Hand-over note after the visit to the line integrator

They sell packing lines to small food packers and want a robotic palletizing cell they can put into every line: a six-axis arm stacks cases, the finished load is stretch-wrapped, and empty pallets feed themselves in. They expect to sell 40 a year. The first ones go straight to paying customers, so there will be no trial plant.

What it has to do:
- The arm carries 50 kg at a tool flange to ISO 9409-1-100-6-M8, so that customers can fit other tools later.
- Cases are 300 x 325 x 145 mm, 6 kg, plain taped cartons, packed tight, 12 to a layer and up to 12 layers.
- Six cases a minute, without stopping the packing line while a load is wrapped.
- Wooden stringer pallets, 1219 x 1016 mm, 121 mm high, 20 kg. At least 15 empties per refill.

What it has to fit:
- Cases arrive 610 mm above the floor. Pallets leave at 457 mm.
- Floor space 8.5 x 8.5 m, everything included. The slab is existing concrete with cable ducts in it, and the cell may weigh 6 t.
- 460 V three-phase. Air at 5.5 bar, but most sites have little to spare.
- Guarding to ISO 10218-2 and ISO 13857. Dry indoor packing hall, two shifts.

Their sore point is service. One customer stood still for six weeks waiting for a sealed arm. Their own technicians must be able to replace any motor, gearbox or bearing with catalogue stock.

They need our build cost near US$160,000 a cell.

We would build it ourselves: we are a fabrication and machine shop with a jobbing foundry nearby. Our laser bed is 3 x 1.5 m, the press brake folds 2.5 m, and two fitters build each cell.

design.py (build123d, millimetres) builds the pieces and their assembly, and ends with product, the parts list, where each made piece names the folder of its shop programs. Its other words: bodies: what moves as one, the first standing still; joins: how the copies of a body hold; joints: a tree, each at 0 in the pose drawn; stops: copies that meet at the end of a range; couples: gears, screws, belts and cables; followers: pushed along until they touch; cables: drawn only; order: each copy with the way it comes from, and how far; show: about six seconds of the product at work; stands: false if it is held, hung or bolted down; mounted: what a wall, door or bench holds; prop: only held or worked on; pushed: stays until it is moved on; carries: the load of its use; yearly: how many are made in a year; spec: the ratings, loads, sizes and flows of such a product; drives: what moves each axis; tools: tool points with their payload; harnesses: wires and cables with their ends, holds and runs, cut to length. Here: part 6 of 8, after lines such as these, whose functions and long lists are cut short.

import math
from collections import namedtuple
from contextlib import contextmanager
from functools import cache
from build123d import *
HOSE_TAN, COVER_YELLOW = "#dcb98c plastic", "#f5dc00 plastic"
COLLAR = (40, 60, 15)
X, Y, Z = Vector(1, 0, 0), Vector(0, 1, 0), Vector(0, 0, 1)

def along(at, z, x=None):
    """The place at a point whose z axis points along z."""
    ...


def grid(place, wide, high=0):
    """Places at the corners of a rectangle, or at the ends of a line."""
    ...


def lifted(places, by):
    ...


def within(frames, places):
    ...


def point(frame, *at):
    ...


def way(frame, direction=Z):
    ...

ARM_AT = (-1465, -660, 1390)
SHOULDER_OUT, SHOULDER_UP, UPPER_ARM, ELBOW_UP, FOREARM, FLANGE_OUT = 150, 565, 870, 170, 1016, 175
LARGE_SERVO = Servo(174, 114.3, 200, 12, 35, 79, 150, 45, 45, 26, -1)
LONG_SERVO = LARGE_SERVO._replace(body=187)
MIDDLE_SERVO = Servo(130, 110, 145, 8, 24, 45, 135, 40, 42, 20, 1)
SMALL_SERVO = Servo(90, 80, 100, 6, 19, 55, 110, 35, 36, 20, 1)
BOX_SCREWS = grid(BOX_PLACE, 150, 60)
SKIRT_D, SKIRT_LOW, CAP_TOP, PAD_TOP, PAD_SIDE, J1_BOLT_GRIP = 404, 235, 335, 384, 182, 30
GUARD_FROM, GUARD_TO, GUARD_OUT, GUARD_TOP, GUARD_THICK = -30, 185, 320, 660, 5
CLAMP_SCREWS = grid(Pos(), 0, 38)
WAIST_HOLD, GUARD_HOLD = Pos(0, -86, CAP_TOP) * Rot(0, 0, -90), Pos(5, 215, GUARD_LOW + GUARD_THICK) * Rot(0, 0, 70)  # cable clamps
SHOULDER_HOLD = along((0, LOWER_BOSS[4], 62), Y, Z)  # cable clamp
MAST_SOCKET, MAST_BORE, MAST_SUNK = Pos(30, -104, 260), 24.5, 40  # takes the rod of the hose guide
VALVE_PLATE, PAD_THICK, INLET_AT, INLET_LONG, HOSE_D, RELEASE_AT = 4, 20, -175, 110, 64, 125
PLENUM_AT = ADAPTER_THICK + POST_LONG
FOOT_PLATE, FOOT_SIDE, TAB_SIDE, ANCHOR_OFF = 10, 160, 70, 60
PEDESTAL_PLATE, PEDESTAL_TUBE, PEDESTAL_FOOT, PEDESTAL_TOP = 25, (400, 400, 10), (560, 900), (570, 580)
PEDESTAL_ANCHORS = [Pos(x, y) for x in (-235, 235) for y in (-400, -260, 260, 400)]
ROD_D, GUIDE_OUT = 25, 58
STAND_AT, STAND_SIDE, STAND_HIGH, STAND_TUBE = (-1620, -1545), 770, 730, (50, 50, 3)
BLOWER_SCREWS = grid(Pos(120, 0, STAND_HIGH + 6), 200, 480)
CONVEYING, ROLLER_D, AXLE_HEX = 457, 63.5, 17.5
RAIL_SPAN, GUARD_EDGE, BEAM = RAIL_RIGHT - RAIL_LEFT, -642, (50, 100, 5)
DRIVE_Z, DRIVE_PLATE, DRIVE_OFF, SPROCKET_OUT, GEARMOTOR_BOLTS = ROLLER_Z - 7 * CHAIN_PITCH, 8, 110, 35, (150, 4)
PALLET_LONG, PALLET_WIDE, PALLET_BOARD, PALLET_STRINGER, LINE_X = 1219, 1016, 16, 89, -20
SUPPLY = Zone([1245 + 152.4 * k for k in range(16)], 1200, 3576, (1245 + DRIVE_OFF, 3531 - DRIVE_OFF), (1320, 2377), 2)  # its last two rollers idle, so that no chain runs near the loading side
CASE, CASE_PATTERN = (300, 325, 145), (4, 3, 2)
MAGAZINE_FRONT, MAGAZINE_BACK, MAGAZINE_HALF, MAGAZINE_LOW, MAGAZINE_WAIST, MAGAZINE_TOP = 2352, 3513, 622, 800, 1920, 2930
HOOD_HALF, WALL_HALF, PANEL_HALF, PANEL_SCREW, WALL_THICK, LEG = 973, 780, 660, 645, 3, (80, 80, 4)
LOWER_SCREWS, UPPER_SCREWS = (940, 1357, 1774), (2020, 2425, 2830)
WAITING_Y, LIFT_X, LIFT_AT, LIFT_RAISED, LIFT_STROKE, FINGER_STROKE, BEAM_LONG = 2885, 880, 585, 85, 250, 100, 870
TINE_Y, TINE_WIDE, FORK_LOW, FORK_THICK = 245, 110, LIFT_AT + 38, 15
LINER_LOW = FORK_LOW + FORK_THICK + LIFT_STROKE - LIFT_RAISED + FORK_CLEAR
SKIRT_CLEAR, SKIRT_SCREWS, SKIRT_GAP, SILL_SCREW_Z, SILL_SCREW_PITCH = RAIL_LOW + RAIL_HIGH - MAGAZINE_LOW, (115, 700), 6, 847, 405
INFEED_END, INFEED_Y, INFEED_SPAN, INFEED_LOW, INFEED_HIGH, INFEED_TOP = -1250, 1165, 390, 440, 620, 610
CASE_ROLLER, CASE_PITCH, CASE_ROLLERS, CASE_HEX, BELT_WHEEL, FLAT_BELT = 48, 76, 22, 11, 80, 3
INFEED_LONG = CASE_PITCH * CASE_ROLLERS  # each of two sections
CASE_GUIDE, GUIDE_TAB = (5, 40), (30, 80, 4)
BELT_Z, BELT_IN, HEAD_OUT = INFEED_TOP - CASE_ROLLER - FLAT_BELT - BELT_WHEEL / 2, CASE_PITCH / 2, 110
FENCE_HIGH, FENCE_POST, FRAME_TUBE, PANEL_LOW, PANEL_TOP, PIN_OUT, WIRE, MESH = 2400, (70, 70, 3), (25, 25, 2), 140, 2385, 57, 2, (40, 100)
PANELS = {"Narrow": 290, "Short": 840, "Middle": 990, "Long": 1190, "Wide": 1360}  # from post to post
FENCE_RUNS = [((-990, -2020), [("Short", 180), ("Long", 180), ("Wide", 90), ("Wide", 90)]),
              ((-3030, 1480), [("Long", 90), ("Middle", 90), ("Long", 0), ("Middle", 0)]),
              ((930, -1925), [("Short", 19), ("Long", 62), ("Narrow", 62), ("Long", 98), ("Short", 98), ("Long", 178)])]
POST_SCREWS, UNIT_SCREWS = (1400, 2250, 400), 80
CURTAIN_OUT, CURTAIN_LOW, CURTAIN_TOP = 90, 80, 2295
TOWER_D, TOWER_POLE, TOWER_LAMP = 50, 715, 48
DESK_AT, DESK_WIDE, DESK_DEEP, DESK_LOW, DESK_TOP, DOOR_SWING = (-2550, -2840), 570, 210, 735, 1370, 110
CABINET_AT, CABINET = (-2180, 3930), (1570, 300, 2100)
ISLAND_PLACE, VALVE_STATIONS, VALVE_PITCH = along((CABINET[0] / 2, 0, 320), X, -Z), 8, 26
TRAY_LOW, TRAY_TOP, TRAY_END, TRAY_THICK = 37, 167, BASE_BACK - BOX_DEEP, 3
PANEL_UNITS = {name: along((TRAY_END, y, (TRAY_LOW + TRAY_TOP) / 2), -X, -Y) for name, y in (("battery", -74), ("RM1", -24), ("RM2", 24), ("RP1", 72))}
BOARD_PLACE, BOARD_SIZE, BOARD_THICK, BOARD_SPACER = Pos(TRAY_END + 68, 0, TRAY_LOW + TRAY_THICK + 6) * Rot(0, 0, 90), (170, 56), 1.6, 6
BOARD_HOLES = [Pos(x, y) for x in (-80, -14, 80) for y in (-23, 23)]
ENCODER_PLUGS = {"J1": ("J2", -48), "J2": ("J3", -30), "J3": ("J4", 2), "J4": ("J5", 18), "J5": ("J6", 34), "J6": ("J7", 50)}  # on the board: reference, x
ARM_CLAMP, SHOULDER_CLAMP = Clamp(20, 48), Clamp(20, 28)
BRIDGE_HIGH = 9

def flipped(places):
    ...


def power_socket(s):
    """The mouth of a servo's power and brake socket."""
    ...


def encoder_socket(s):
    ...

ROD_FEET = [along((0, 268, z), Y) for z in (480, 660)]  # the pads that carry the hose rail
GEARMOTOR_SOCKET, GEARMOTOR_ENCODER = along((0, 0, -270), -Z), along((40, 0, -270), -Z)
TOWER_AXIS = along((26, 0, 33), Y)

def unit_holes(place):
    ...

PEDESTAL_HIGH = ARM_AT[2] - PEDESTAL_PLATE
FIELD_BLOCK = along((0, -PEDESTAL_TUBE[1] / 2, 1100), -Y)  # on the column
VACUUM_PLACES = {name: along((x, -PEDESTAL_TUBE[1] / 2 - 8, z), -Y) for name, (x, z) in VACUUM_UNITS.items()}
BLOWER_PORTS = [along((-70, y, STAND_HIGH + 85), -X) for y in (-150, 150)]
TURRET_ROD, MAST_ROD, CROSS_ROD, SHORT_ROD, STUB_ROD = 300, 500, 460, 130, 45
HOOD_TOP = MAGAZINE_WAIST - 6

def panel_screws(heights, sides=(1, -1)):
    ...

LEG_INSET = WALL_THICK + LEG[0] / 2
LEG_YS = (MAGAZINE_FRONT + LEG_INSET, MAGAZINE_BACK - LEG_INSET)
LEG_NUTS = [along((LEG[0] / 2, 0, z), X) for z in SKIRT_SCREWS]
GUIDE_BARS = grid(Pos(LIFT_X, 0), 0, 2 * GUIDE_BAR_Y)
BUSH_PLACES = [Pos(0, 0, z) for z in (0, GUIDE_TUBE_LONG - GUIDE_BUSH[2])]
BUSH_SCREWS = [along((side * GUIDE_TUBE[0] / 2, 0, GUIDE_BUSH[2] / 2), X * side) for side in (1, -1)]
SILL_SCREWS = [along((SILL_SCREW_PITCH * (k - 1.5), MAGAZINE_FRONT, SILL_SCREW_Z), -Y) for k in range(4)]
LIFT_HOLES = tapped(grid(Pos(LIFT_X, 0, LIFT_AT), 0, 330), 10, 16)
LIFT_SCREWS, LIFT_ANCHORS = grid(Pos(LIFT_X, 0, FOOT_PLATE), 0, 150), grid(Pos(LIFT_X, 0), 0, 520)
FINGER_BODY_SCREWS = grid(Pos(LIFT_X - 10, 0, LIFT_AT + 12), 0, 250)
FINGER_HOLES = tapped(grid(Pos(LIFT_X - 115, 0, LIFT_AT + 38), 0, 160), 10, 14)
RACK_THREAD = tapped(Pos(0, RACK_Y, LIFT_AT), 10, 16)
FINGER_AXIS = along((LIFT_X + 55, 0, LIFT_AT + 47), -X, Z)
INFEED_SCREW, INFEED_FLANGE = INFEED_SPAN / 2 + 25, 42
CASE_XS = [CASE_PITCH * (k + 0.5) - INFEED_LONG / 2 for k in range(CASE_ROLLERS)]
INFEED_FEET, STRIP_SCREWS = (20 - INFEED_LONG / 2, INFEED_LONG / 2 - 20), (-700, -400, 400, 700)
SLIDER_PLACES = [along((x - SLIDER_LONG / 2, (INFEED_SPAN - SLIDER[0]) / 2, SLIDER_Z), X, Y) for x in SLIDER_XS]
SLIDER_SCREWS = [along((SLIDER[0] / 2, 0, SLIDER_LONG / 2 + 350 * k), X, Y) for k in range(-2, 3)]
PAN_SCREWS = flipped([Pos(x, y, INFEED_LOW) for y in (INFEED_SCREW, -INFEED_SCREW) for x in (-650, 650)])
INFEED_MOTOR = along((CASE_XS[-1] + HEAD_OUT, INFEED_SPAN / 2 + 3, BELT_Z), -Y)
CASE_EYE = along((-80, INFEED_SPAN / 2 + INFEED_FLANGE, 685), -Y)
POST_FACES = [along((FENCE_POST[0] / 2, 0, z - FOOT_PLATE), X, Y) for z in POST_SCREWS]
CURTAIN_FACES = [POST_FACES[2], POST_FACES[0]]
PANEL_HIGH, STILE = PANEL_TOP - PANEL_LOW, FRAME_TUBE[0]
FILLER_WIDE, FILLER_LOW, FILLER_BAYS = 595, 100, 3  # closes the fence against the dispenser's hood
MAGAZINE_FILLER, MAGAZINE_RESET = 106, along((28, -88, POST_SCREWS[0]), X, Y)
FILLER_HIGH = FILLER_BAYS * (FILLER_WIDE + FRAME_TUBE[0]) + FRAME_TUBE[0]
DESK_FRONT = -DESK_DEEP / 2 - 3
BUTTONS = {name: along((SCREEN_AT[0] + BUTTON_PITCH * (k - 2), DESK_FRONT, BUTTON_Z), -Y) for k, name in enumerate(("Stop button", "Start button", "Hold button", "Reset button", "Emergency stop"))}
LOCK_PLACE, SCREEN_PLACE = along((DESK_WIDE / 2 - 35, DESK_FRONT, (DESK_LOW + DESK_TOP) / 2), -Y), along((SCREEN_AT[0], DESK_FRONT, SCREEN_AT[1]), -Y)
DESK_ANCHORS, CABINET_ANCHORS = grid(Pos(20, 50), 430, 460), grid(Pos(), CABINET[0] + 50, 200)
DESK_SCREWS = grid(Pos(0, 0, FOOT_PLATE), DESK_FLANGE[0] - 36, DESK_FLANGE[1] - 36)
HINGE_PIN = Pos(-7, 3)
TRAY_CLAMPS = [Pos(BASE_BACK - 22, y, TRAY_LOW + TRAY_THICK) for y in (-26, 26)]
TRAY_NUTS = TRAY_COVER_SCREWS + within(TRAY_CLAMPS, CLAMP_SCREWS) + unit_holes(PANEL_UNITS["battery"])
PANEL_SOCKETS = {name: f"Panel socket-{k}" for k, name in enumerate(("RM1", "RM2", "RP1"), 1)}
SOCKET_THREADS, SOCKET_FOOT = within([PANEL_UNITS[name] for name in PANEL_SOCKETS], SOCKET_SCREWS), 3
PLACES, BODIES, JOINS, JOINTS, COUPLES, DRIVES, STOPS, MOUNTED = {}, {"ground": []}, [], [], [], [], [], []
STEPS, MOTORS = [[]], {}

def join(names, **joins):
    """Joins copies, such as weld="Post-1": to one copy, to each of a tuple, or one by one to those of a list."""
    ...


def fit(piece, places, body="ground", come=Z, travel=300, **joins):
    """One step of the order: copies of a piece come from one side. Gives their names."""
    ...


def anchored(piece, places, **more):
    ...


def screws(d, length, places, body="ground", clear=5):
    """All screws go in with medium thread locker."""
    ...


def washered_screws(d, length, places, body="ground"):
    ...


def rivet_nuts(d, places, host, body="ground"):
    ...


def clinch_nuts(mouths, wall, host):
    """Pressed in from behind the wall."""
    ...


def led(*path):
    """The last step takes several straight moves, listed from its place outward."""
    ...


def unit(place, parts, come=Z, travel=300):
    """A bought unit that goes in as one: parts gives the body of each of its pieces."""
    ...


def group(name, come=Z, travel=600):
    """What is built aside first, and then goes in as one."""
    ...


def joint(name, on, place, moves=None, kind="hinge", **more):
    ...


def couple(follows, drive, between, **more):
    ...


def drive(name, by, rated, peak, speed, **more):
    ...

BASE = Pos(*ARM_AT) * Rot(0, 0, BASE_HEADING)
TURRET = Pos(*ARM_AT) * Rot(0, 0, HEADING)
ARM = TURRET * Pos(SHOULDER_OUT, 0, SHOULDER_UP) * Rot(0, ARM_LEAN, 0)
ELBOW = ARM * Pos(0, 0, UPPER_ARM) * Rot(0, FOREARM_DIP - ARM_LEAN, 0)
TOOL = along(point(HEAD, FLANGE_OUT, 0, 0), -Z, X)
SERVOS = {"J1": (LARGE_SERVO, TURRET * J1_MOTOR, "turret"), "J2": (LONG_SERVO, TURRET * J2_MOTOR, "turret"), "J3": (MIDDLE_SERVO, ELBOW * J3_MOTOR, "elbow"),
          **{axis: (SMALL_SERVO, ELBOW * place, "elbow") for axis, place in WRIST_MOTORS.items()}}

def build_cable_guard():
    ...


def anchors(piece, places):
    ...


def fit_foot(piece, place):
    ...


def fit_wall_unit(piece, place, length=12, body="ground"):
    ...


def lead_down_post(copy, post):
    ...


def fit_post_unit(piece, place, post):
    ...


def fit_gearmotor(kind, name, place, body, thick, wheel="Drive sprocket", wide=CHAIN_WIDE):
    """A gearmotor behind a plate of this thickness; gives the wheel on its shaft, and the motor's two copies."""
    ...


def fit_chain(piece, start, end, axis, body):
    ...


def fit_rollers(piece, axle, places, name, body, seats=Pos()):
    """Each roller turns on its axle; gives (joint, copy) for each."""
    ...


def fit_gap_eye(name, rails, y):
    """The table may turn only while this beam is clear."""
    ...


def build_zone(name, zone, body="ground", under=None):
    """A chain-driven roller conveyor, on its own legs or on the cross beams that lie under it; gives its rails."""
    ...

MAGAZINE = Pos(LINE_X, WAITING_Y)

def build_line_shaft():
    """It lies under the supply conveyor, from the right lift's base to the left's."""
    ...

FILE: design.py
def build_lift(side, place):
    """The PLC stops both cylinders at any height by their position transmitters: it centres their valves and vents their rod locks."""
    lift, fork = f"{side} lift", f"{side} fork"
    cylinder = unit(place, {"Lift cylinder": "ground", "Lift ram": lift})
    screws(10, 25, within(place, lifted(LIFT_SCREWS, 15)))
    rack_screw = placed(fit("Lift rack", Pos(point(place, LIFT_X, 0, 0)), lift)) * RACK_THREAD[0].place
    with group(f"{side} lift beam"):
        beam = fit("Lift beam", place, lift)
        fit("Lift beam end", grid(place, 0, BEAM_LONG + 6), lift, weld=beam)
        for piece in ("Fork rest", "Fork bridge"):
            fit(piece, grid(place, 0, 2 * TINE_Y), lift, weld=beam)
        guides = within(place, lifted(GUIDE_BARS, LIFT_AT + 12))
        fit("Lift guide tube", guides, lift, weld=beam)
        for bush in BUSH_PLACES:
            fit("Lift guide bush", within(guides, bush), lift)
            screws(5, 12, within(within(guides, bush), BUSH_SCREWS), lift)
    screws(10, 25, lifted([rack_screw, *(place * c.place for c in LIFT_HOLES)], 12), lift)
    pusher = unit(place, {"Fork cylinder": lift, "Fork ram": fork})
    screws(10, 20, within(place, lifted(FINGER_BODY_SCREWS, 10)), lift)
    fit("Pallet fork", place, fork, way(place, -X))
    screws(10, 25, [place * c.place * Pos(0, 0, 15) for c in FINGER_HOLES], fork)
    joint(lift, "ground", place * Pos(LIFT_X, 0, 300), kind="slide", range=[-LIFT_RAISED, LIFT_STROKE - LIFT_RAISED])
    joint(fork, lift, place * FINGER_AXIS * Pos(0, 0, 70), kind="slide", range=[0, FINGER_STROKE])
    drive(lift, cylinder, 4300, 4300, 50)
    drive(fork, pusher, 690, 690, 200)
    air_lines(lift.capitalize(), cylinder[0], [along((LIFT_X - 55, y, z), -X) for y, z in ((-30, 150), (0, 280))])
    spot = Pos(point(place, LIFT_X, 0, 0))
    line(f"{lift.capitalize()} rod lock", AIR_LINE, socket(cylinder[0], "fitting", spot * along((0, -55, 400), -Y)), point(spot, 0, -150, 300), floor_duct(point(place, LIFT_X - 80, 0, 0)[0], WAITING_Y - 160), after=cylinder[0])
    dropped(f"{lift.capitalize()} sensor", SENSOR_CABLE, socket(cylinder[0], "M12 8", place * along((LIFT_X - 55, 30, 250), -X)))
    return pusher[0]


def fit_guide_bars(place):
    bars = within(place, GUIDE_BARS)
    collars = [fit("Clamp collar", lifted(bars, z), come=come, travel=40) for z, come in ((FOOT_PLATE, Z), (HOOD_TOP - FOOT_PLATE - COLLAR[2], -Z))]
    led([0, 0, -40], way(place, X * -500), [0, 0, 300])
    fit("Lift guide bar", bars, travel=MAGAZINE_WAIST + 20, clamp=list(zip(*collars)))

def build_dispenser():
    build_line_shaft()
    fit_gap_eye("Supply", build_zone("Supply", SUPPLY), SUPPLY.start + 20)
    centre = Pos(LINE_X, 0)
    for side, sign in (("right", 1), ("left", -1)):
        def mirrored(low, high):
            return centre if sign > 0 else centre * Pos(0, 0, low + high) * Rot(0, 180, 0)

        turn = Rot(0, 0, 90 - 90 * sign)
        lift = MAGAZINE * turn
        pusher = build_lift(side, lift)
        spots = [centre * Pos(sign * (HOOD_HALF - LEG_INSET), y) * turn for y in LEG_YS]
        tabs = within(spots, Pos(-(LEG[0] + TAB_SIDE) / 2, 0))
        legs = tuple(fit("Dispenser leg", spots, weld=anchored("Stand tab", tabs)))
        anchors("Floor anchor", tabs)
        cover = fit("Dispenser hood", mirrored(MAGAZINE_LOW, HOOD_TOP), come=X * sign, travel=450, weld=legs)
        wire_fork(side, pusher, cover)
        with group(f"{side} hood top"):
            shoulder = fit("Hood top", mirrored(HOOD_TOP, MAGAZINE_WAIST), weld=cover)
            fit("Lift base", lift * Pos(0, 0, HOOD_TOP - FOOT_PLATE), come=-Z)
            screws(10, 20, within(lift, lifted(LIFT_SCREWS, MAGAZINE_WAIST - FOOT_PLATE)))  # drawn tight with the lift at the top
        fit_guide_bars(lift)
        fit("Magazine liner", mirrored(LINER_LOW, HOOD_TOP), come=X * -sign, weld=cover)
        nuts = within(spots, LEG_NUTS)
        rivet_nuts(6, nuts, list(legs))
        fit("Dispenser skirt", mirrored(SKIRT_CLEAR, MAGAZINE_LOW), come=X * sign)
        washered_screws(6, 25, lifted(nuts, 2))
        wall = fit("Magazine wall", mirrored(MAGAZINE_WAIST, MAGAZINE_TOP), weld=shoulder)
        middle = Pos(sign * (MAGAZINE_HALF + WALL_THICK + STAND_TUBE[0] / 2), (MAGAZINE_FRONT + MAGAZINE_BACK) / 2, MAGAZINE_WAIST)
        fit("Stand leg", grid(centre * middle, 0, 390), come=X * sign, weld=(wall, shoulder))  # the wall's ribs
        fit("Wall cap", mirrored(MAGAZINE_TOP, MAGAZINE_TOP + WALL_THICK), weld=wall)
    hoods, walls = ("Dispenser hood-1", "Dispenser hood-2"), ("Magazine wall-1", "Magazine wall-2")
    fit("Magazine sill", centre, come=-Y, weld=("Magazine liner-1", "Magazine liner-2"))
    for piece, deep, z, hosts in (("Magazine rib", BEAM[0], HOOD_TOP - BEAM[1] / 2, hoods), ("Magazine tie", STILE, MAGAZINE_LOW + 13, hoods), ("Magazine tie", STILE, MAGAZINE_TOP - 13, walls)):
        fit(piece, centre * along((-PANEL_HALF, MAGAZINE_FRONT - deep / 2, z), X), come=-Y, weld=hosts)
    for piece, heights, hosts in (("Lower magazine panel", LOWER_SCREWS, hoods), ("Upper magazine panel", UPPER_SCREWS, walls)):
        rivet_nuts(6, within(centre, panel_screws(heights)), list(hosts))
        fit(piece, centre, come=-Y)
        washered_screws(6, 25, within(centre, lifted(panel_screws(heights), WALL_THICK)))
    washered_screws(6, 16, within(centre, lifted(SILL_SCREWS, WALL_THICK)))


def build_infeed():
    sections = [Pos(INFEED_END - INFEED_LONG * k, INFEED_Y) for k in (1.5, 0.5)]
    for k in range(3):
        spot = Pos(INFEED_END - INFEED_LONG * k, INFEED_Y)
        fit("Infeed saddle", spot * Pos(0, 0, INFEED_LOW), weld=fit("Infeed leg", spot * Pos(0, 0, FOOT_PLATE), weld=fit_foot("Fence foot", spot)))
    for piece, section, place in zip(("Infeed rail", "Infeed drive rail"), sections, SLIDER_PLACES):
        fit(piece, section)
        slider = fit("Belt slider", section * place, come=-Y)
        washered_screws(6, 16, within(section * place, lifted(SLIDER_SCREWS, 3)))
        fit("Wear strip", section * place, glue=slider)
    face = sections[1] * INFEED_MOTOR
    head, motor = fit_gearmotor("Light", "infeed", face, "ground", 3, "Head pulley", 44)
    drive("infeed", motor, 36, 70, 540)
    dropped("Infeed motor", MOTOR_CABLE, motor_plug(motor[0]))
    tail = sections[0] * along((CASE_XS[0], INFEED_SPAN / 2, BELT_Z), -Y)
    driven = fit_rollers("Tail pulley", "Case roller axle", [tail], "tail pulley", "ground")
    belt = fit_chain("Infeed belt", point(face, 0, 0, SPROCKET_OUT), point(tail, 0, 0, SPROCKET_OUT - 3), Y, "ground")
    driven += fit_rollers("Case roller", "Case roller axle", within(sections, [along((x, INFEED_SPAN / 2, INFEED_TOP - CASE_ROLLER / 2), -Y) for x in CASE_XS]), "case roller", "ground")
    for k, (turns, shell) in enumerate(driven):
        couple(turns, "infeed", (shell, head), belt=belt, crossed=k > 0)
    for section in sections:
        rivet_nuts(6, [section * Pos(x, -INFEED_SCREW, INFEED_HIGH) for x in STRIP_SCREWS], fit("Infeed rail", section * Rot(0, 0, 180), come=-Y, travel=100))
        for y in (INFEED_SCREW, -INFEED_SCREW):
            screws(8, 25, [section * Pos(x, y, INFEED_LOW + 3) for x in INFEED_FEET])
            led([0, 0, 30], [0, y, 0])
        fit("Infeed edge strip", section * Pos(0, -INFEED_SCREW, INFEED_HIGH))
        washered_screws(6, 25, [section * Pos(x, -INFEED_SCREW, INFEED_HIGH + 3) for x in STRIP_SCREWS if x < 0 or section is sections[0]])
    end = Pos(INFEED_END, INFEED_Y)
    rivet_nuts(6, within(sections[0], PAN_SCREWS), ["Infeed rail-1", "Infeed rail-2"])
    fit("Infeed pan", sections[0], come=-Z, travel=100)
    washered_screws(6, 25, within(sections[0], lifted(PAN_SCREWS, 2)))
    fit("Tail guard", sections[0] * Pos(-INFEED_LONG / 2, 0), come=-X, weld="Infeed saddle-3")
    stop = fit("Case stop", end, weld="Infeed saddle-1")
    sensor = fit_wall_unit("Photo sensor", end * CASE_EYE)
    tabs = [sections[1] * Pos(x, 0, INFEED_HIGH) for x in STRIP_SCREWS if x > 0]
    rivet_nuts(6, within(tabs, Pos(0, INFEED_SCREW)), "Infeed drive rail-1")
    for side, turn, low in (("rear", 0, 0), ("front", 180, 3)):
        seats = within(tabs, Rot(0, 0, turn) * Pos(0, INFEED_SCREW, low))
        with group(f"{side} case guide"):
            guide = fit("Case guide", end * Pos(0, 0, INFEED_HIGH + low + CASE_GUIDE[1] / 2) * Rot(turn, 0, 0))
            fit("Case guide tab", seats, weld=guide)
        washered_screws(6, 25, lifted(seats, GUIDE_TAB[2]))
    line("Case sensor", SENSOR_CABLE, socket(sensor, "M12 8", end * CASE_EYE * along((-22, 0, 30), -X)), point(end, -250, 270, 640), floor_duct(*point(end, -270, 300, 0)[:2]))
    fit_earth("Infeed", "Infeed leg-1", end * along((0, LEG[0] / 2, 250), Y, -Z))


PEDESTAL, STAND, DESK = Pos(*ARM_AT[:2]), Pos(*STAND_AT), Pos(*DESK_AT)


def build_pedestal():
    foot = fit("Pedestal foot", PEDESTAL)
    column = fit("Pedestal column", PEDESTAL * Pos(0, 0, PEDESTAL_PLATE), weld=foot)
    fit("Pedestal gusset", [PEDESTAL * Rot(0, 0, a) * Pos(x, PEDESTAL_TUBE[1] / 2, PEDESTAL_PLATE) for a in (0, 180) for x in (-160, 160)], weld=(foot, column))
    fit("Pedestal top", PEDESTAL * Pos(0, 0, PEDESTAL_HIGH), weld=column)
    fit("Vacuum bracket", PEDESTAL, come=-Y, weld=column)
    anchors("Heavy anchor", within(PEDESTAL, PEDESTAL_ANCHORS))
    field = placed(column) * FIELD_BLOCK
    fit_wall_unit("Field block", field)
    for name, cable, by, x in (("supply", SUPPLY_LEAD, "M12 4", -14), ("bus", BUS_CABLE, "M12 8", 14)):
        line(f"Field block {name}", cable, socket("Field block-1", by, field * along((x, -70, 22), -Y)), floor_duct(*point(PEDESTAL, x, -PEDESTAL_FOOT[1] / 2 - 25, 0)[:2]))
    fit_earth("Pedestal", column, PEDESTAL * along((-PEDESTAL_TUBE[0] / 2, 120, 250), -X, -Z), 110)


def build_blower():
    for piece, place in VACUUM_PLACES.items():
        fit_wall_unit(piece, PEDESTAL * place)
    half, tube = (STAND_SIDE - STAND_TUBE[0]) / 2, STAND_TUBE[0]
    sides = [STAND * Rot(0, 0, 90 * k) for k in range(4)]
    legs = fit("Stand leg", [side * Pos(-half, -half) for side in sides])
    pairs = list(zip(legs, legs[1:] + legs[:1]))
    lower = [fit("Stand rail", side * along((tube / 2 - half, -half, tube / 2), X), travel=800, weld=pair) for side, pair in zip(sides, pairs)]
    fit("Robot controller", STAND, travel=800, rests=tuple(lower[::2]))
    upper = [fit("Stand rail", side * along((tube / 2 - half, -half, STAND_HIGH - tube / 2), X), weld=pair) for side, pair in zip(sides, pairs)]
    fit("Stand top", STAND, weld=tuple(upper))
    tabs = grid(STAND * Pos(0, 200), STAND_SIDE + TAB_SIDE)
    anchored("Stand tab", tabs, travel=50, weld=[lower[3], lower[1]])
    anchors("Floor anchor", tabs)
    rivet_nuts(10, within(STAND, BLOWER_SCREWS), "Stand top-1")
    fit("Blower", STAND)
    screws(10, 35, within(STAND, lifted(BLOWER_SCREWS, 10)))
    wire_controller()
    outputs = [socket("Field block-1", "M12 8", placed("Field block-1") * along((-28, y, 24), -X), keyed="length and label") for y in (-40, 20)]
    line("Reversing valve", SENSOR_CABLE, socket("Reversing valve-1", "M12 8", VALVE * along((-45, -60, 145), -Y)), point(PEDESTAL, -410, -385, 1080), point(PEDESTAL, -290, -370, 1050), outputs[0])
    dropped("Air supply", AIR_MAIN, socket("Air lock-out valve-1", "fitting", placed("Air lock-out valve-1") * along((0, -32, 40), (-0.2, -1, 0))), 500)
    dropped("Air to the valves", AIR_MAIN, socket("Air lock-out valve-1", "fitting", placed("Air lock-out valve-1") * along((-15, -32, 20), (-0.12, -1, 0))), 500)
    line("Pilot valve", SENSOR_CABLE, socket("Pilot valve-1", "M12 8", placed("Pilot valve-1") * along((-5, -30, 60), -Y)), point(PEDESTAL, -250, -295, 1150), outputs[1])
    fit_earth("Stand", legs[3], STAND * along((-STAND_SIDE / 2, half, 250), -X, -Z))


TURRET_ROD_PLACE = TURRET * along((GUARD_FROM - GUARD_THICK - ROD_D / 2, 200, CAP_TOP + 22), Y, X + Z * 0.6)
RAIL_STUB_PLACE = ARM * along((0, ROD_FEET[0].position.Y + 10, 550), Y, Z)
MAST_PLACE = ELBOW * MAST_SOCKET * Pos(0, 0, -MAST_SUNK)
CROSS_CLAMPS = [MAST_PLACE * Pos(0, y, 280) for y in (0, CROSS_ROD - 60)]
TOP_ROD_PLACE = CROSS_CLAMPS[1] * Pos(0, 0, -50)
GUIDES = {"turret": TURRET_ROD_PLACE * Pos(0, 0, TURRET_ROD), "upper arm": RAIL_STUB_PLACE * Pos(0, 0, STUB_ROD), "hose arm": TOP_ROD_PLACE * Pos(0, 0, SHORT_ROD)}


def build_hose_guides():
    left, up = way(TURRET, Y), way(ELBOW)
    with group("hose rail", left):
        stub = fit("Hose rail stub", RAIL_STUB_PLACE, "upper arm", left, weld=fit("Hose rail", ARM, "upper arm"))
    screws(10, 25, within(ARM, lifted(ROD_FEET, 10)), "upper arm")
    mast = fit("Hose mast", MAST_PLACE, "elbow", up, press="Elbow housing-1")
    sleeve, first = unit(CROSS_CLAMPS[0], {"Swivel clamp sleeve": "elbow", "Swivel clamp head": "hose arm"}, up)
    join([sleeve], clamp=mast)
    joint("hose arm", "elbow", CROSS_CLAMPS[0], range=[-90, 0], holds_by=[first, sleeve])
    rod = fit("Hose cross rod", CROSS_CLAMPS[0] * along((30, -30, 0), Y), "hose arm", left, clamp=first)
    sleeve, second = unit(CROSS_CLAMPS[1], {"Swivel clamp sleeve": "hose arm", "Swivel clamp head": "hose arm"}, left)  # its brake is drawn tight at assembly
    join([second], clamp=rod)
    top = fit("Hose top rod", TOP_ROD_PLACE, "hose arm", up, clamp=sleeve)
    for (body, place), host in zip(GUIDES.items(), ("Turret rod-1", stub, top)):
        join(unit(place, {"Hose guide holder": body, "Hose guide ring": body}, way(place), 60)[:1], clamp=host)


# By the number of the post: the unit on it, the way it faces from the post's own x, and which pair of holes it takes
ON_POSTS = {2: ("Signal tower", -90, 1), 4: ("Gate switch", 90, 0), 7: ("Gate switch", 90, 0), 11: ("Reset station", -90, 0), 12: ("Gate switch", -90, 0)}
# By the number of the post, the side on which it carries one half of a light curtain: across the outfeed, and across the infeed
OUTFEED_CURTAIN, INFEED_CURTAIN = {1: 90, 11: 180}, {5: 0, 6: 180}
MAGAZINE_POST = 10  # a third curtain looks from this post across the magazine's loading side, to a post of its own
FINE_PANELS = (10, 11, 12)  # the film carriage runs 219 behind these; their slots of 18 need 120 (ISO 13857)
# By the number of the panel: its extra uprights, and the gates, which open outward until they meet their hinge post's clips
MULLIONS = {3: [660], 4: [480, 670, 860]}
Gate = namedtuple("Gate", "name lock_post hinged_first swing striker")
GATES = {3: Gate("robot gate", 4, True, 95, "Gate striker"), 5: Gate("infeed gate", 7, True, 95, "Gate striker"), 10: Gate("wrapper gate", 12, False, 98, "Corner gate striker")}


def fence_layout():
    """The posts, each (place, the sides that carry a panel), and the panels, each (kind, place of its first pin)."""
    posts, panels = [], []
    for start, legs in FENCE_RUNS:
        place = Pos(*start) * Rot(0, 0, legs[0][1])
        posts.append((place, (0,)))
        pin = place * Pos(PIN_OUT, 0)
        for (kind, heading), following in zip(legs, [h for _, h in legs[1:]] + [None]):
            panels.append((kind, Pos(pin.position) * Rot(0, 0, heading)))
            turn = 0 if following is None else following - heading
            corner = 90 * round(turn / 90)
            place = panels[-1][1] * Pos(PANELS[kind] - 2 * PIN_OUT, 0) * Rot(0, 0, (turn - corner) / 2) * Pos(PIN_OUT, 0)
            posts.append((place, (180,) if following is None else tuple(sorted((corner % 360, 180)))))
            pin = place * Rot(0, 0, corner) * Pos(PIN_OUT, 0)
    return posts, panels


def fit_outfeed_curtain(band, other, post):
    """Each half is turned in its brackets until it looks straight at the other."""
    here, there = ((b * Pos(CURTAIN_OUT, 0)).position for b in (band, other))
    place = along(here, Z, there - here)
    lower = f"Curtain bracket-{len(PLACES['Curtain bracket'])}"
    curtain = fit("Light curtain", place, travel=FENCE_HIGH, clamp=lower)
    fit("Curtain bracket", flipped(band * Pos(0, 0, CURTAIN_TOP + 8)), travel=150, clamp=(post, curtain))
    outward = Y if there.X < here.X else -Y
    dropped(curtain.replace("-", " "), SENSOR_CABLE, socket(curtain, "M12 8", place * along(outward * 38 + Z * 250, outward)))


def fit_slim_curtain(turned_post, post):
    seats = within(turned_post, [seat for face in CURTAIN_FACES for seat in unit_holes(face)])
    rivet_nuts(5, seats, post)
    lead_down_post(fit("Infeed curtain", turned_post * CURTAIN_FACES[0], come=way(seats[0]), travel=60), post)
    screws(5, 16, lifted(seats, 5), clear=60)


def build_filler(place, post):
    frame = place * Pos(FENCE_POST[0] / 2 - 18, -FENCE_POST[1] / 2, FILLER_LOW) * Rot(0, 0, -90)
    inward = way(frame, Y)
    levels = [frame * Pos(0, 0, k * (FILLER_WIDE + STILE)) for k in range(FILLER_BAYS + 1)]
    rails = fit("Filler tube", within(levels, along((0, 0, STILE / 2), X)), come=inward, travel=100, weld=post)
    fit("Filler tube", within(levels[:-1], Pos(FILLER_WIDE - STILE / 2, 0, STILE)), come=-Vector(inward), travel=100, weld=list(zip(rails, rails[1:])))
    fit("Filler mesh", frame * along((FILLER_WIDE / 2, STILE / 2, FILLER_HIGH / 2), Y), come=inward, travel=100, weld=tuple(rails))


def build_magazine_guard(other):
    """Whoever breaks the curtain stops the cell, until the button outside it is pressed. A strip shuts the gap between its post and the dispenser."""
    place = Pos(2 * LINE_X - other.position.X, other.position.Y)
    turned_post = place * Rot(0, 0, 180) * Pos(0, 0, FOOT_PLATE)
    post = fit("Fence post", turned_post, weld=fit_foot("Fence foot", place))
    fit("Magazine filler", place, come=X, weld=post)
    fit_slim_curtain(turned_post, post)
    fit("Post cap", place * Pos(0, 0, FENCE_HIGH), travel=50, press=post)
    reset = place * MAGAZINE_RESET
    line("Magazine reset", SENSOR_CABLE, socket(fit_wall_unit("Reset station", reset), "M12 8", reset * along((0, -130, 28), -Y)),
         *(fit_tie(place * along((FENCE_POST[0] / 2, 0, z), X, Y), post, SENSOR_CABLE[1]) for z in (950, 350)), floor_duct(*point(place, FOOT_SIDE / 2 + 15, 0, 0)[:2]))


def build_fence():
    posts, panels = fence_layout()
    clamps, bands = [], {k: posts[k - 1][0] * Rot(0, 0, side) for k, side in OUTFEED_CURTAIN.items()}
    for k, (place, sides) in enumerate(posts, 1):
        turned_post = place * Rot(0, 0, ON_POSTS[k][1] if k in ON_POSTS else INFEED_CURTAIN.get(k, 0)) * Pos(0, 0, FOOT_PLATE)
        foot = fit_foot("Round foot" if k in bands else "Fence foot", place)
        post = fit("Fence post", turned_post, weld=foot)
        if k in bands:
            fit("Curtain bracket", bands[k] * Pos(0, 0, CURTAIN_LOW - 8), travel=FENCE_HIGH, clamp=post)
        sides = next(((0,) if gate.hinged_first else (180,) for gate in GATES.values() if gate.lock_post == k), sides)
        spread = sides[-1] - sides[0]
        clamps.append(({0: "End clamp", 90: "Corner clamp", 180: "Line clamp"}[spread], place * Rot(0, 0, sides[0]), spread, post, turned_post))
        fit(clamps[-1][0], clamps[-1][1] * Pos(0, 0, PANEL_LOW), travel=FENCE_HIGH, clamp=post)
        if k in bands:
            fit_outfeed_curtain(bands[k], bands[sum(bands) - k], post)
        if k in (*INFEED_CURTAIN, MAGAZINE_POST):
            fit_slim_curtain(turned_post, post)
    build_infeed()  # between its two posts, before the panels shut it in
    build_filler(posts[-1][0], post)
    fit("Fence tie", posts[4][0] * along((FENCE_POST[0] / 2, 0, 2190), X), weld=(clamps[4][3], clamps[5][3]))
    for k, (kind, place) in enumerate(panels, 1):
        wide, frame = PANELS[kind] - 2 * PIN_OUT, place * Pos(0, 0, PANEL_LOW)
        gate, outward = GATES.get(k), way(place, Y)
        body = gate.name if gate else "ground"
        with group(f"fence panel {k}", travel=FENCE_HIGH):
            stiles = tuple(fit("Panel stile", [frame, frame * Pos(wide, 0)], body))
            rails = fit(f"{kind} panel rail", [frame * along((STILE / 2, 0, z), X) for z in (STILE / 2, PANEL_HIGH / 2, PANEL_HIGH - STILE / 2)], body, outward, weld=stiles)
            for x in MULLIONS.get(k, []):
                fit("Panel mullion", [frame * Pos(x, 0, z) for z in (STILE, (PANEL_HIGH + STILE) / 2)], body, outward, weld=[tuple(rails[:2]), tuple(rails[1:])])
            fit(f"{kind} fine mesh" if k in FINE_PANELS else f"{kind} mesh", frame * along((wide / 2, STILE / 2, PANEL_HIGH / 2), Y), body, outward, weld=stiles)
            if gate:
                latch = frame * (Pos(wide, 0) if gate.hinged_first else Rot(0, 0, 180))
                handle = Pos(latch.position) * along((0, 0, 980), Z, way(place, -Y)) * Pos(STILE / 2, 0)
                fit("Gate handle", handle, body, way(place, -Y), weld=stiles[gate.hinged_first])
                catch = fit(gate.striker, latch * Pos(0, 0, POST_SCREWS[0] - PANEL_LOW), body, way(latch, X), weld=stiles[gate.hinged_first])
                joint(body, "ground", latch * Pos(-wide, 0, 14), range=[0, gate.swing], holds_by=[catch, f"Gate switch-{list(GATES).index(k) + 1}"])
    for k, (piece, place, spread, post, turned_post) in enumerate(clamps, 1):
        fit(piece, place * Rot(0, 0, spread) * Pos(0, 0, PANEL_TOP) * Rot(180, 0, 0), travel=100, clamp=post)
        fit("Post cap", place * Pos(0, 0, FENCE_HIGH), travel=50, press=post)
        if k in ON_POSTS:
            fit_post_unit(ON_POSTS[k][0], turned_post * POST_FACES[ON_POSTS[k][2]], post)
    fit("Signal tiers", placed("Signal tower-1") * TOWER_AXIS * Pos(0, 0, TOWER_POLE + 36))
    build_magazine_guard(posts[MAGAZINE_POST - 1][0])


def build_operator_stand():
    anchored("Operator foot", DESK)
    anchors("Floor anchor", within(DESK, DESK_ANCHORS))
    column = fit("Operator column", DESK * Pos(0, 0, 2 * FOOT_PLATE), weld=fit("Operator flange", DESK))
    screws(10, 20, within(DESK, lifted(DESK_SCREWS, FOOT_PLATE)))
    box = fit("Operator box", DESK, weld=fit("Operator box floor", DESK, weld=column))
    fit("Operator box top", DESK, weld=box)
    lock, hinges = DESK * LOCK_PLACE, [DESK * Pos(-DESK_WIDE / 2, DESK_FRONT, z) for z in (DESK_LOW + 110, DESK_TOP - 110)]
    fit("Door hinge leaf", hinges, come=-X, weld=box)
    keeper = fit("Stop dog", lock * Pos(25, 0, -50), come=-Y, weld=box)
    fit("Cable grommet", DESK * Pos(0, 0, DESK_LOW), travel=20, press="Operator box floor-1")
    with group("operator door", -Y, 300):
        door = fit("Operator door", DESK, "door")
        fit("Door hinge knuckle", hinges, "door", -Y, weld=door)
        tie = fit_tie(DESK * along((-150, DESK_FRONT + 3, 910), Y) * Rot(0, 0, 90), door, 16, "door")
        screen, glass = unit(DESK * SCREEN_PLACE, {"Touch screen": "door", "Touch screen glass": "door"}, -Y)
        join([screen], clamp=door, glue=glass)
        for piece, place in BUTTONS.items():
            fit(piece, DESK * place, "door", -Y, clamp=door)
        lock_parts = [fit("Door lock", lock, "door", -Y, clamp=door), fit("Door lock cam", lock, "door lock", Y)]
    led([0, 0, 40], [0, -300, 0])
    joint("door", "ground", flipped(hinges[1] * HINGE_PIN)[0], range=[0, DOOR_SWING], after={"door lock": 90}, lifts_off=True, holds_by=[lock_parts[1], keeper])
    joint("door lock", "door", lock, range=[0, 90], holds_by=lock_parts)
    fit("Control cabinet", Pos(*CABINET_AT), come=Y)
    anchors("Floor anchor", within(Pos(*CABINET_AT), CABINET_ANCHORS))
    fit_wall_unit("Valve island", Pos(*CABINET_AT) * ISLAND_PLACE)
    wire_operator_stand(tie)
    wire_cabinet()


def build_pallets():
    pallet = fit("Pallet", Pos(LINE_X, 0, CONVEYING), "load")
    columns, rows, layers = CASE_PATTERN
    under = pallet
    for layer in range(layers):
        z = CONVEYING + 2 * PALLET_BOARD + PALLET_STRINGER + layer * CASE[2]
        under = fit("Case", [Pos(LINE_X, 0, z) * at for at in GridLocations(*CASE[:2], columns, rows)], "load", rests=under)
    joint("load", "table", along((LINE_X, 0, CONVEYING), -Y), kind="slide", range=[0, 1900], loose=True)
    fit("Pallet", Pos(LINE_X, WAITING_Y, CONVEYING), "next pallet", Y, 1300)
    joint("next pallet", "ground", along((LINE_X, WAITING_Y, CONVEYING), -Y), kind="slide", range=[0, 650], loose=True)


# ---------------------------------------------------------------- Wiring
HARNESSES, HOLDS, CARRIAGE_TIES, TABLE_TIES, GLANDS = [], {}, [], [], []  # HOLDS: along the harness of elbow and wrist


def fit_clamp(piece, size, place, body):
    """Gives the hold that the clamp is."""
    name = fit(piece, place, body, way(place), 150)
    screws(5, 12, within(place, lifted(CLAMP_SCREWS, 5)), body, 150)
    return {"by": name, "at": point(place, 0, 0, size.high), "along": way(place, X)}


def fit_tie(place, host, d, body="ground"):
    return {"tie": fit("Tie bridge", place, body, way(place), 15, weld=host), "at": point(place, 0, 0, BRIDGE_HIGH + d / 2 + 0.2), "along": way(place, Y)}


def fit_earth(name, host, place, out=70, body="ground", feed=None):
    """A frame that carries a mains motor or cable has its own earth lead, which leaves the stud along x."""
    stud = fit("Earth stud", place, body, way(place), 30, weld=host)
    end = {"on": stud, "by": "ring M6", "at": point(place, 0, 0, 8), "out": way(place, X), "row": way(place)}
    HARNESSES.append({"name": f"{name} earth", "after": stud, "ends": {"stud": end, "feed": feed or floor_duct(*point(place, out, 0, out)[:2])},
                      "runs": [["stud", *CUT_LENGTHS[f"{name} earth"], "feed"]], "wires": [["PE", "stud.1", "feed.1", f"{2.5 if feed else 6} mm2 flex green-yellow", 0]]})


def socket(on, by, place, **more):
    return {"on": on, "by": by, "at": point(place), "out": way(place), "row": list(Vector(way(place)).cross(Vector(more["exit"]))) if "exit" in more else way(place, Y), **more}


CONTACTS = {"RM1": {"amps": 40, "mm2": 6}, "RM2": {"amps": 16}, "RP1": {"amps": 5}}
MOTOR_WIRES = {LARGE_SERVO: (2.5, 13), LONG_SERVO: (4, 17.7), MIDDLE_SERVO: (1.5, 7.1), SMALL_SERVO: (0.75, 2.5)}  # mm2, and amps at the motor's rated torque


def servo_harness(name, panel, axes, holds, trunk, branches):
    """Power, brake and encoder lines of some axes, from the connector box along one trunk. branches: for each axis, the way to its two sockets."""
    ends = {panel: socket("Connector tray-1", f"heavy-duty {6 * len(axes)}", BASE * flipped(PANEL_UNITS[panel] * Pos(0, 0, -10))[0], drawn=PANEL_SOCKETS[panel], **CONTACTS[panel], keyed="coding pins")}
    runs, wires, cables = [[panel, LENGTHS[panel], trunk[0]], {"via": trunk, "cover": "braid"}], [], []
    for k, axis in enumerate(axes):
        servo, place, _ = SERVOS[axis]
        power, encoder, board = f"{axis}M", f"{axis}P", f"{axis}B"
        size, amps = MOTOR_WIRES[servo]
        ends[power] = socket(MOTORS[axis][0], "M23 6" if size > 2 else "M17 6", place * power_socket(servo), keyed="length and label")
        ends[encoder] = socket(MOTORS[axis][0], "M12 8", place * encoder_socket(servo), keyed="length and label")
        ends[board] = {"board": "Encoder board-1", "ref": ENCODER_PLUGS[axis][0], "keyed": "length and label"}
        runs += [[board, LENGTHS[board], trunk[0]], *({"via": [trunk[-1], LENGTHS[end], *via, end], **({"cover": "braid"} if end == power else {})} for end, via in zip((power, encoder), branches[axis]))]
        lines = [("U", size, "brown", amps), ("V", size, "black", amps), ("W", size, "grey", amps), ("PE", size, "green-yellow", 0), ("BK+", 0.75, "red", 1), ("BK-", 0.75, "blue", 1)]
        wires += [[f"{axis}_{net}", f"{panel}.{6 * k + pin}", f"{power}.{pin}", f"{mm2} mm2 flex 600 V {colour}", load] for pin, (net, mm2, colour, load) in enumerate(lines, 1)]
        cores = [("+5V", "red 0.34 mm2", 0.3), ("VBAT", "orange", 0.01), ("GND", "black 0.34 mm2", 0.21), (f"{axis}_P", "white", 0.02), (f"{axis}_N", "green", 0.02), ("GND", "blue", 0.09)]
        cables.append({"kind": "6x0.14 screened robot cable with two supply cores of 0.34", "d": 5.5, "from": board, "to": encoder,
                       "cores": [[net, str(pin), str(pin), colour, load] for pin, (net, colour, load) in enumerate(cores, 1)]})
    HARNESSES.append({"name": name, "after": "Battery box-1", "ends": ends, "holds": holds, "runs": runs, "wires": wires, "cables": cables})


SIGNAL_NETS = ["+5V", "+5V", *(f"{axis}_P" for axis in ENCODER_PLUGS), "GND", "GND", *(f"{axis}_N" for axis in ENCODER_PLUGS)]
# Free lengths, by the end or the joint that each leads to
LENGTHS = {"RM1": 145, "RM2": 145, "RP1": 90, "battery": 105, "waist right": 580, "waist left": 795, "shoulder": 405, "elbow": 1080, "fork": 145,
           "J1B": 115, "J2B": 115, "J3B": 115, "J4B": 115, "J5B": 115, "J6B": 115, "J1M": 350, "J2M": 280, "J3M": 135, "J4M": 475, "J5M": 220, "J6M": 235,
           "J1P": 350, "J2P": 320, "J3P": 165, "J4P": 440, "J5P": 240, "J6P": 220}

def build_arm_wiring():
    back = way(BASE, -X)
    with group("connector tray", back, 200):
        clinch_nuts(within(BASE, TRAY_NUTS), TRAY_THICK, fit("Connector tray", BASE))
        fit("Board spacer", within(BASE * BOARD_PLACE, lifted(BOARD_HOLES, -BOARD_SPACER)))
        fit("Encoder board", BASE * BOARD_PLACE)
        screws(3, 12, within(BASE * BOARD_PLACE, lifted(BOARD_HOLES, BOARD_THICK)), clear=150)
        waist = {"box": fit_clamp("Arm cable clamp", ARM_CLAMP, BASE * TRAY_CLAMPS[0], "ground")}
        HOLDS["box"] = fit_clamp("Arm cable clamp", ARM_CLAMP, BASE * TRAY_CLAMPS[1], "ground")
    screws(6, 16, within(BASE, lifted(BOX_SCREWS, TRAY_THICK)))
    waist["turret"] = fit_clamp("Arm cable clamp", ARM_CLAMP, TURRET * WAIST_HOLD, "turret")
    HOLDS["shoulder"] = fit_clamp("Shoulder cable clamp", SHOULDER_CLAMP, ARM * SHOULDER_HOLD, "upper arm")
    build_cable_guard()
    HOLDS["fork"] = {"at": point(ELBOW, -20, -140, 60), "along": way(ELBOW, (-0.4, 0, 1))}
    fit("Panel socket", [BASE * PANEL_UNITS[name] for name in PANEL_SOCKETS], come=back, travel=60)
    screws(4, 6, within(BASE, lifted(SOCKET_THREADS, SOCKET_FOOT)))
    fit_wall_unit("Battery box", BASE * PANEL_UNITS["battery"])

    def up_the_waist(y):
        return [point(BASE, -110, y, 70), point(BASE, -25, y, 105), point(BASE, 0, y, 200), point(TURRET, 0, y, 340)]

    servo_harness("Waist and shoulder", "RM1", ("J1", "J2"), waist, ["box", LENGTHS["waist right"], *up_the_waist(-13), "turret"],
                  {"J1": ([point(TURRET, -40, -170, 500)], [point(TURRET, -80, -165, 490)]), "J2": ([point(TURRET, 20, -215, 450)], [point(TURRET, -10, -205, 500)])})
    shoulder = [point(TURRET, 60, 275, 410), point(TURRET, 140, 265, 510), point(ARM, 0, 215, -15)]
    elbow = [point(ARM, 0, 180, 450), point(ARM, 0, 235, 780), point(ARM, 0, 215, UPPER_ARM - 12), point(ELBOW, 0, 120, 0)]
    under_j6 = [point(ELBOW, -95, -150, 115), point(ELBOW, -122, -85, 55), point(ELBOW, -122, 20, 46)]
    servo_harness("Elbow and wrist", "RM2", ("J3", "J4", "J5", "J6"), HOLDS,
                  ["box", LENGTHS["waist left"], *up_the_waist(10), point(TURRET, 0, 90, 375), "turret", LENGTHS["shoulder"], *shoulder, "shoulder", LENGTHS["elbow"], *elbow, "elbow", LENGTHS["fork"], "fork"],
                  {"J3": ([point(ELBOW, -55, -135, 90)], [point(ELBOW, -70, -137, 115)]), "J4": (under_j6 + [point(ELBOW, -150, 88, 90)], under_j6 + [point(ELBOW, -150, 62, 75)]),
                   "J5": ([point(ELBOW, -100, -155, 150)], [point(ELBOW, -100, -162, 185)]), "J6": ([point(ELBOW, -110, -150, 105)], [point(ELBOW, -110, -145, 125)])})
    rear = {name: BASE * flipped(PANEL_UNITS[name] * Pos(0, 0, depth))[0] for name, depth in (("RP1", -10), ("battery", 0))}
    HARNESSES.append({"name": "Encoder inlet", "after": "Battery box-1", "runs": [["RP1", LENGTHS["RP1"], "board"]],
                      "ends": {"RP1": socket("Connector tray-1", "heavy-duty 16", rear["RP1"], drawn=PANEL_SOCKETS["RP1"], **CONTACTS["RP1"]), "board": {"board": "Encoder board-1", "ref": "J1"}},
                      "wires": [["VIN" if net == "+5V" else net, f"RP1.{pin}", f"board.{pin}", {"V": "AWG20 red", "D": "AWG20 black", "P": "AWG24 white", "N": "AWG24 green"}[net[-1]], 0.02 if "_" in net else 0.9]
                                for pin, net in enumerate(SIGNAL_NETS, 1)]})
    HARNESSES.append({"name": "Battery lead", "after": "Battery box-1", "runs": [["cells", LENGTHS["battery"], "board"]],
                      "ends": {"cells": socket("Battery box-1", "lead", rear["battery"]), "board": {"board": "Encoder board-1", "ref": "J8"}},
                      "wires": [["BAT", "cells.1", "board.1", "AWG24 red", 0.01], ["GND", "cells.2", "board.2", "AWG24 black", 0.01]]})


def hose(d, finish, *stations):
    """stations: a body and a place, whose z axis is the way the hose runs."""
    return {"d": d, "finish": finish, "through": [[body, point(place), way(place)] for body, place in stations]}


def ring_centre(body):
    return body, GUIDES[body] * along((0, 0, GUIDE_OUT), X)


VALVE, FILTER = (PEDESTAL * VACUUM_PLACES[name] for name in ("Reversing valve", "Vacuum filter"))
HOSE_LOOP = [along((-2160, -1000, 1030), -Z), along((-2110, -800, 820), (0.25, 1, 0)), along((-2060, -610, 1040), Z)]  # hangs beside the pedestal, and pays out as the waist turns
# Gripper to reversing valve, valve to the blower's outlet, filter to its inlet, valve to filter; then the release valve's pilot line. Hose clips are left off
HOSES = [hose(HOSE_D, HOSE_TAN, ("ground", VALVE * along((-90, 0, 100), -X)), *(("ground", place) for place in HOSE_LOOP), ring_centre("turret"),
              ("turret", TURRET * along((265, 385, 690), (0.1, -0.1, 1))), ring_centre("upper arm"), ("upper arm", ARM * along((20, 385, 850), (0.3, -0.05, 1))), ring_centre("hose arm"),
              ("elbow", ELBOW * along((640, 250, 270), (1, -0.1, -0.65))), ("tool", TOOL * Pos(INLET_AT, 0, PLENUM_AT - INLET_LONG))),
         hose(HOSE_D, HOSE_TAN, ("ground", VALVE * Pos(0, 0, 190)), ("ground", along((-1600, -1290, 1450), (1, 0, 0.6))), ("ground", along((-1400, -1240, 1600), Y)),
              ("ground", along((-1620, -1200, 1150), -Z)), ("ground", along((-1800, -1280, 860), (-0.4, -1, -0.3))), ("ground", flipped(STAND * BLOWER_PORTS[1])[0])),
         hose(HOSE_D, HOSE_TAN, ("ground", FILTER * along((-120, 0, 100), -X)), ("ground", along((-1950, -1200, 1190), (0.2, -0.7, -1))),
              ("ground", along((-1860, -1600, 850), (0.2, -1, -0.4))), ("ground", flipped(STAND * BLOWER_PORTS[0])[0])),
         hose(HOSE_D, HOSE_TAN, ("ground", VALVE * along((0, 90, 100), Y)), ("ground", FILTER * along((0, -120, 100), Y)))]
HOSES.append(hose(6, "#8fb4e8 plastic", ("ground", PEDESTAL * VACUUM_PLACES["Pilot valve"] * along((0, 30, 58), (0, 2, 1))), ("ground", along((-1800, -1020, 1420), (-1, 0, 0.3))),
                  ("ground", along((-2110, -850, 1450), (-0.2, 1, 0.4))),
                  ("turret", GUIDES["turret"] * along((0, 22, -10), X)), ("turret", TURRET * along((215, 370, 700), Z)), ("upper arm", GUIDES["upper arm"] * along((0, -22, -10), X)),
                  ("upper arm", ARM * along((-90, 290, 700), (-0.6, -1, 0))), ("elbow", ELBOW * along((130, -120, -200), (0.5, -1, 0.3))),
                  ("elbow", ELBOW * along((330, -150, 270), (1, 0.6, 0.3))), ("elbow", ELBOW * along((700, 130, 170), (1, 0.3, -0.6))), ("tool", TOOL * along((100, 0, PLENUM_AT - 45), X))))

# The cell's cables and air lines drop into floor ducts, and come up again under the cabinet and its valve island; the ducts belong to the building, and the length that lies in them is left off
MOTOR_CABLE, SENSOR_CABLE, MOVING_CABLE, AIR_LINE = ("4x1.5 cable", 8, 1.8), ("8x0.25 cable", 6.3, 0.3), ("8x0.25 robot cable", 6.3, 0.3), ("PU hose 6x4", 6, 0)
BRAKE_MOTOR_CABLE, SCREENED_CABLE, SENSOR_LEAD = ("6x1.5 screened cable", 10, 1.8), ("8x0.25 screened robot cable", 6.8, 0.3), ("4x0.25 cable", 4.8, 0.1)
BUS_CABLE, SUPPLY_LEAD, STOP_CABLE, CUTTER_CABLE = ("Cat6 screened cable", 6.5, 0.1), ("4x0.75 cable", 6.5, 2), ("8x0.25 screened cable", 6.8, 0.1), ("2x1.5 robot cable", 6.9, 4.2)
AIR_MAIN, MAINS_CABLE, CONTROLLER_CABLE, POWER_CORES = ("PU hose 10x7", 10, 0), ("4x6 cable", 15, 30), ("4x4 cable", 11.4, 16), ("4x1.5", "6x1.5", "4x4")
ENCODER_TRUNK = ("16x0.25 screened cable with four supply cores of 1.5", 11, 1)
CUT_LENGTHS = {
    "Table home sensor": [170, 505], "Table earth": [115], "Table motor": [615, 1620], "Table encoder": [550, 385], "Table rollers": [185, 665],
    "Table frame earth": [215], "Slip ring power": [995], "Slip ring signals": [990], "Slip ring air A": [985], "Slip ring air B": [985],
    "Table pallet sensor": [340, 420], "Film clamp air A": [550, 600], "Film clamp sensors": [530, 595], "Film clamp air B": [510, 600],
    "Hoist": [365, 380, 935, 725, 695, 485], "Film carriage": [435, 165, 520, 2315, 210, 340, 255, 725, 695, 485], "Height eye": [145], "Film tension": [230],
    "Mast earth": [250], "Wiper air A": [1000], "Wiper air B": [1035], "Wiper sensors": [1005], "Outfeed motor": [360], "Outfeed earth": [250],
    "Outfeed pallet sensor 1": [445], "Outfeed pallet sensor 2": [445], "Outfeed pallet sensor 3": [445], "Photo eye": [745, 275, 275, 275, 275, 600],
    "Outfeed gap eye": [655], "Supply motor": [360], "Supply earth": [250], "Supply pallet sensor 1": [445], "Supply pallet sensor 2": [445],
    "Supply gap eye": [655], "Right lift air A": [210], "Right lift air B": [340], "Right lift sensor": [305], "Right fork": [715, 665, 700, 870],
    "Left lift air A": [210], "Left lift air B": [340], "Left lift sensor": [305], "Left fork": [715, 665, 700, 870], "Field block supply": [1080], "Field block bus": [1080], "Pedestal earth": [270],
    "Robot cable RM1": [1310], "Robot cable RM2": [1310], "Robot cable RP1": [1310], "Controller supply": [495], "Blower": [1470],
    "Reversing valve": [525], "Air supply": [1310], "Air to the valves": [1305], "Pilot valve": [315], "Stand earth": [250], "Light curtain 1": [305],
    "Light curtain 2": [305], "Signal tower 1": [2320], "Gate switch 1": [1460], "Infeed curtain 1": [430], "Infeed curtain 2": [430], "Gate switch 2": [1460],
    "Reset station 1": [1530], "Gate switch 3": [1460], "Infeed motor": [600], "Case sensor": [810], "Infeed earth": [250],
    "Operator stand": [1290, 185, 135, 185, 290, 400, 160], "Controller stop lines": [515], "Controller bus": [520], "Teach pendant": [560], "Film cutter": [410, 155, 1020, 1020],
    "Right lift rod lock": [470], "Left lift rod lock": [470], "Infeed curtain 3": [430], "Infeed curtain 4": [430], "Magazine reset": [305, 620, 365],
    "Valve island bus": [240], "Valve island supply": [240], "Valve island-1": [280], "Control cabinet-1": [175],
}


def floor_duct(x, y):
    return {"by": "open", "at": [round(x, 2), round(y, 2), 6], "out": [0, 0, 1]}


def loom(name, leads, *route, cover=None, after=None):
    """Cables that run together by points and ties to their other end. leads: for each its kind, its socket and the points on its way to the first tie."""
    lengths, holds, (*stops, feed) = iter(CUT_LENGTHS[name]), {}, route
    ends = {f"unit {k}": start for k, (_, start, *_) in enumerate(leads, 1)}
    branches = [[end, next(lengths), *map(list, points)] for end, (_, _, *points) in zip(ends, leads)]
    via = branches.pop() if len(leads) == 1 else []
    for stop in stops:
        if isinstance(stop, dict):
            holds[f"tie {len(holds) + 1}"] = stop
        via += [f"tie {len(holds)}", next(lengths)] if isinstance(stop, dict) else [list(stop)]
    HARNESSES.append({"name": name, "ends": {**ends, "feed": feed}, "holds": holds, **({"after": after} if after else {}),
                      "runs": [*(branch + ["tie 1"] for branch in branches), {"via": via + ["feed"], **({"cover": cover} if cover else {})}],
                      "cables": [{"kind": kind, "d": d, "from": end, "to": "feed", "amps": amps} for end, ((kind, d, amps), *_) in zip(ends, leads)]})


def line(name, cable, start, *route, **more):
    loom(name, [(cable, start)], *route, **more)


def placed(copy):
    piece, k = copy.rsplit("-", 1)
    return PLACES[piece][int(k) - 1]


def motor_plug(copy, by="M12 power", **more):
    return socket(copy, by, placed(copy) * GEARMOTOR_SOCKET, **more)


def encoder_plug(copy, **more):
    return socket(copy, "M12 8", placed(copy) * GEARMOTOR_ENCODER, **more)


def rotor_lead(angle, by="lead", z=285):
    return socket("Slip ring rotor-1", by, Rot(0, 0, angle) * along((43, 0, z), X))


def dropped(name, cable, start, out=150, **more):
    """A cable that falls from its socket to the floor."""
    x, y, _ = Vector(start["at"]) + Vector(start["out"]) * out
    line(name, cable, start, floor_duct(x, y), **more)


def air_lines(name, copy, ports, out=110):
    for side, port in zip("AB", ports):
        dropped(f"{name} air {side}", AIR_LINE, socket(copy, "fitting", placed(copy) * port), out)
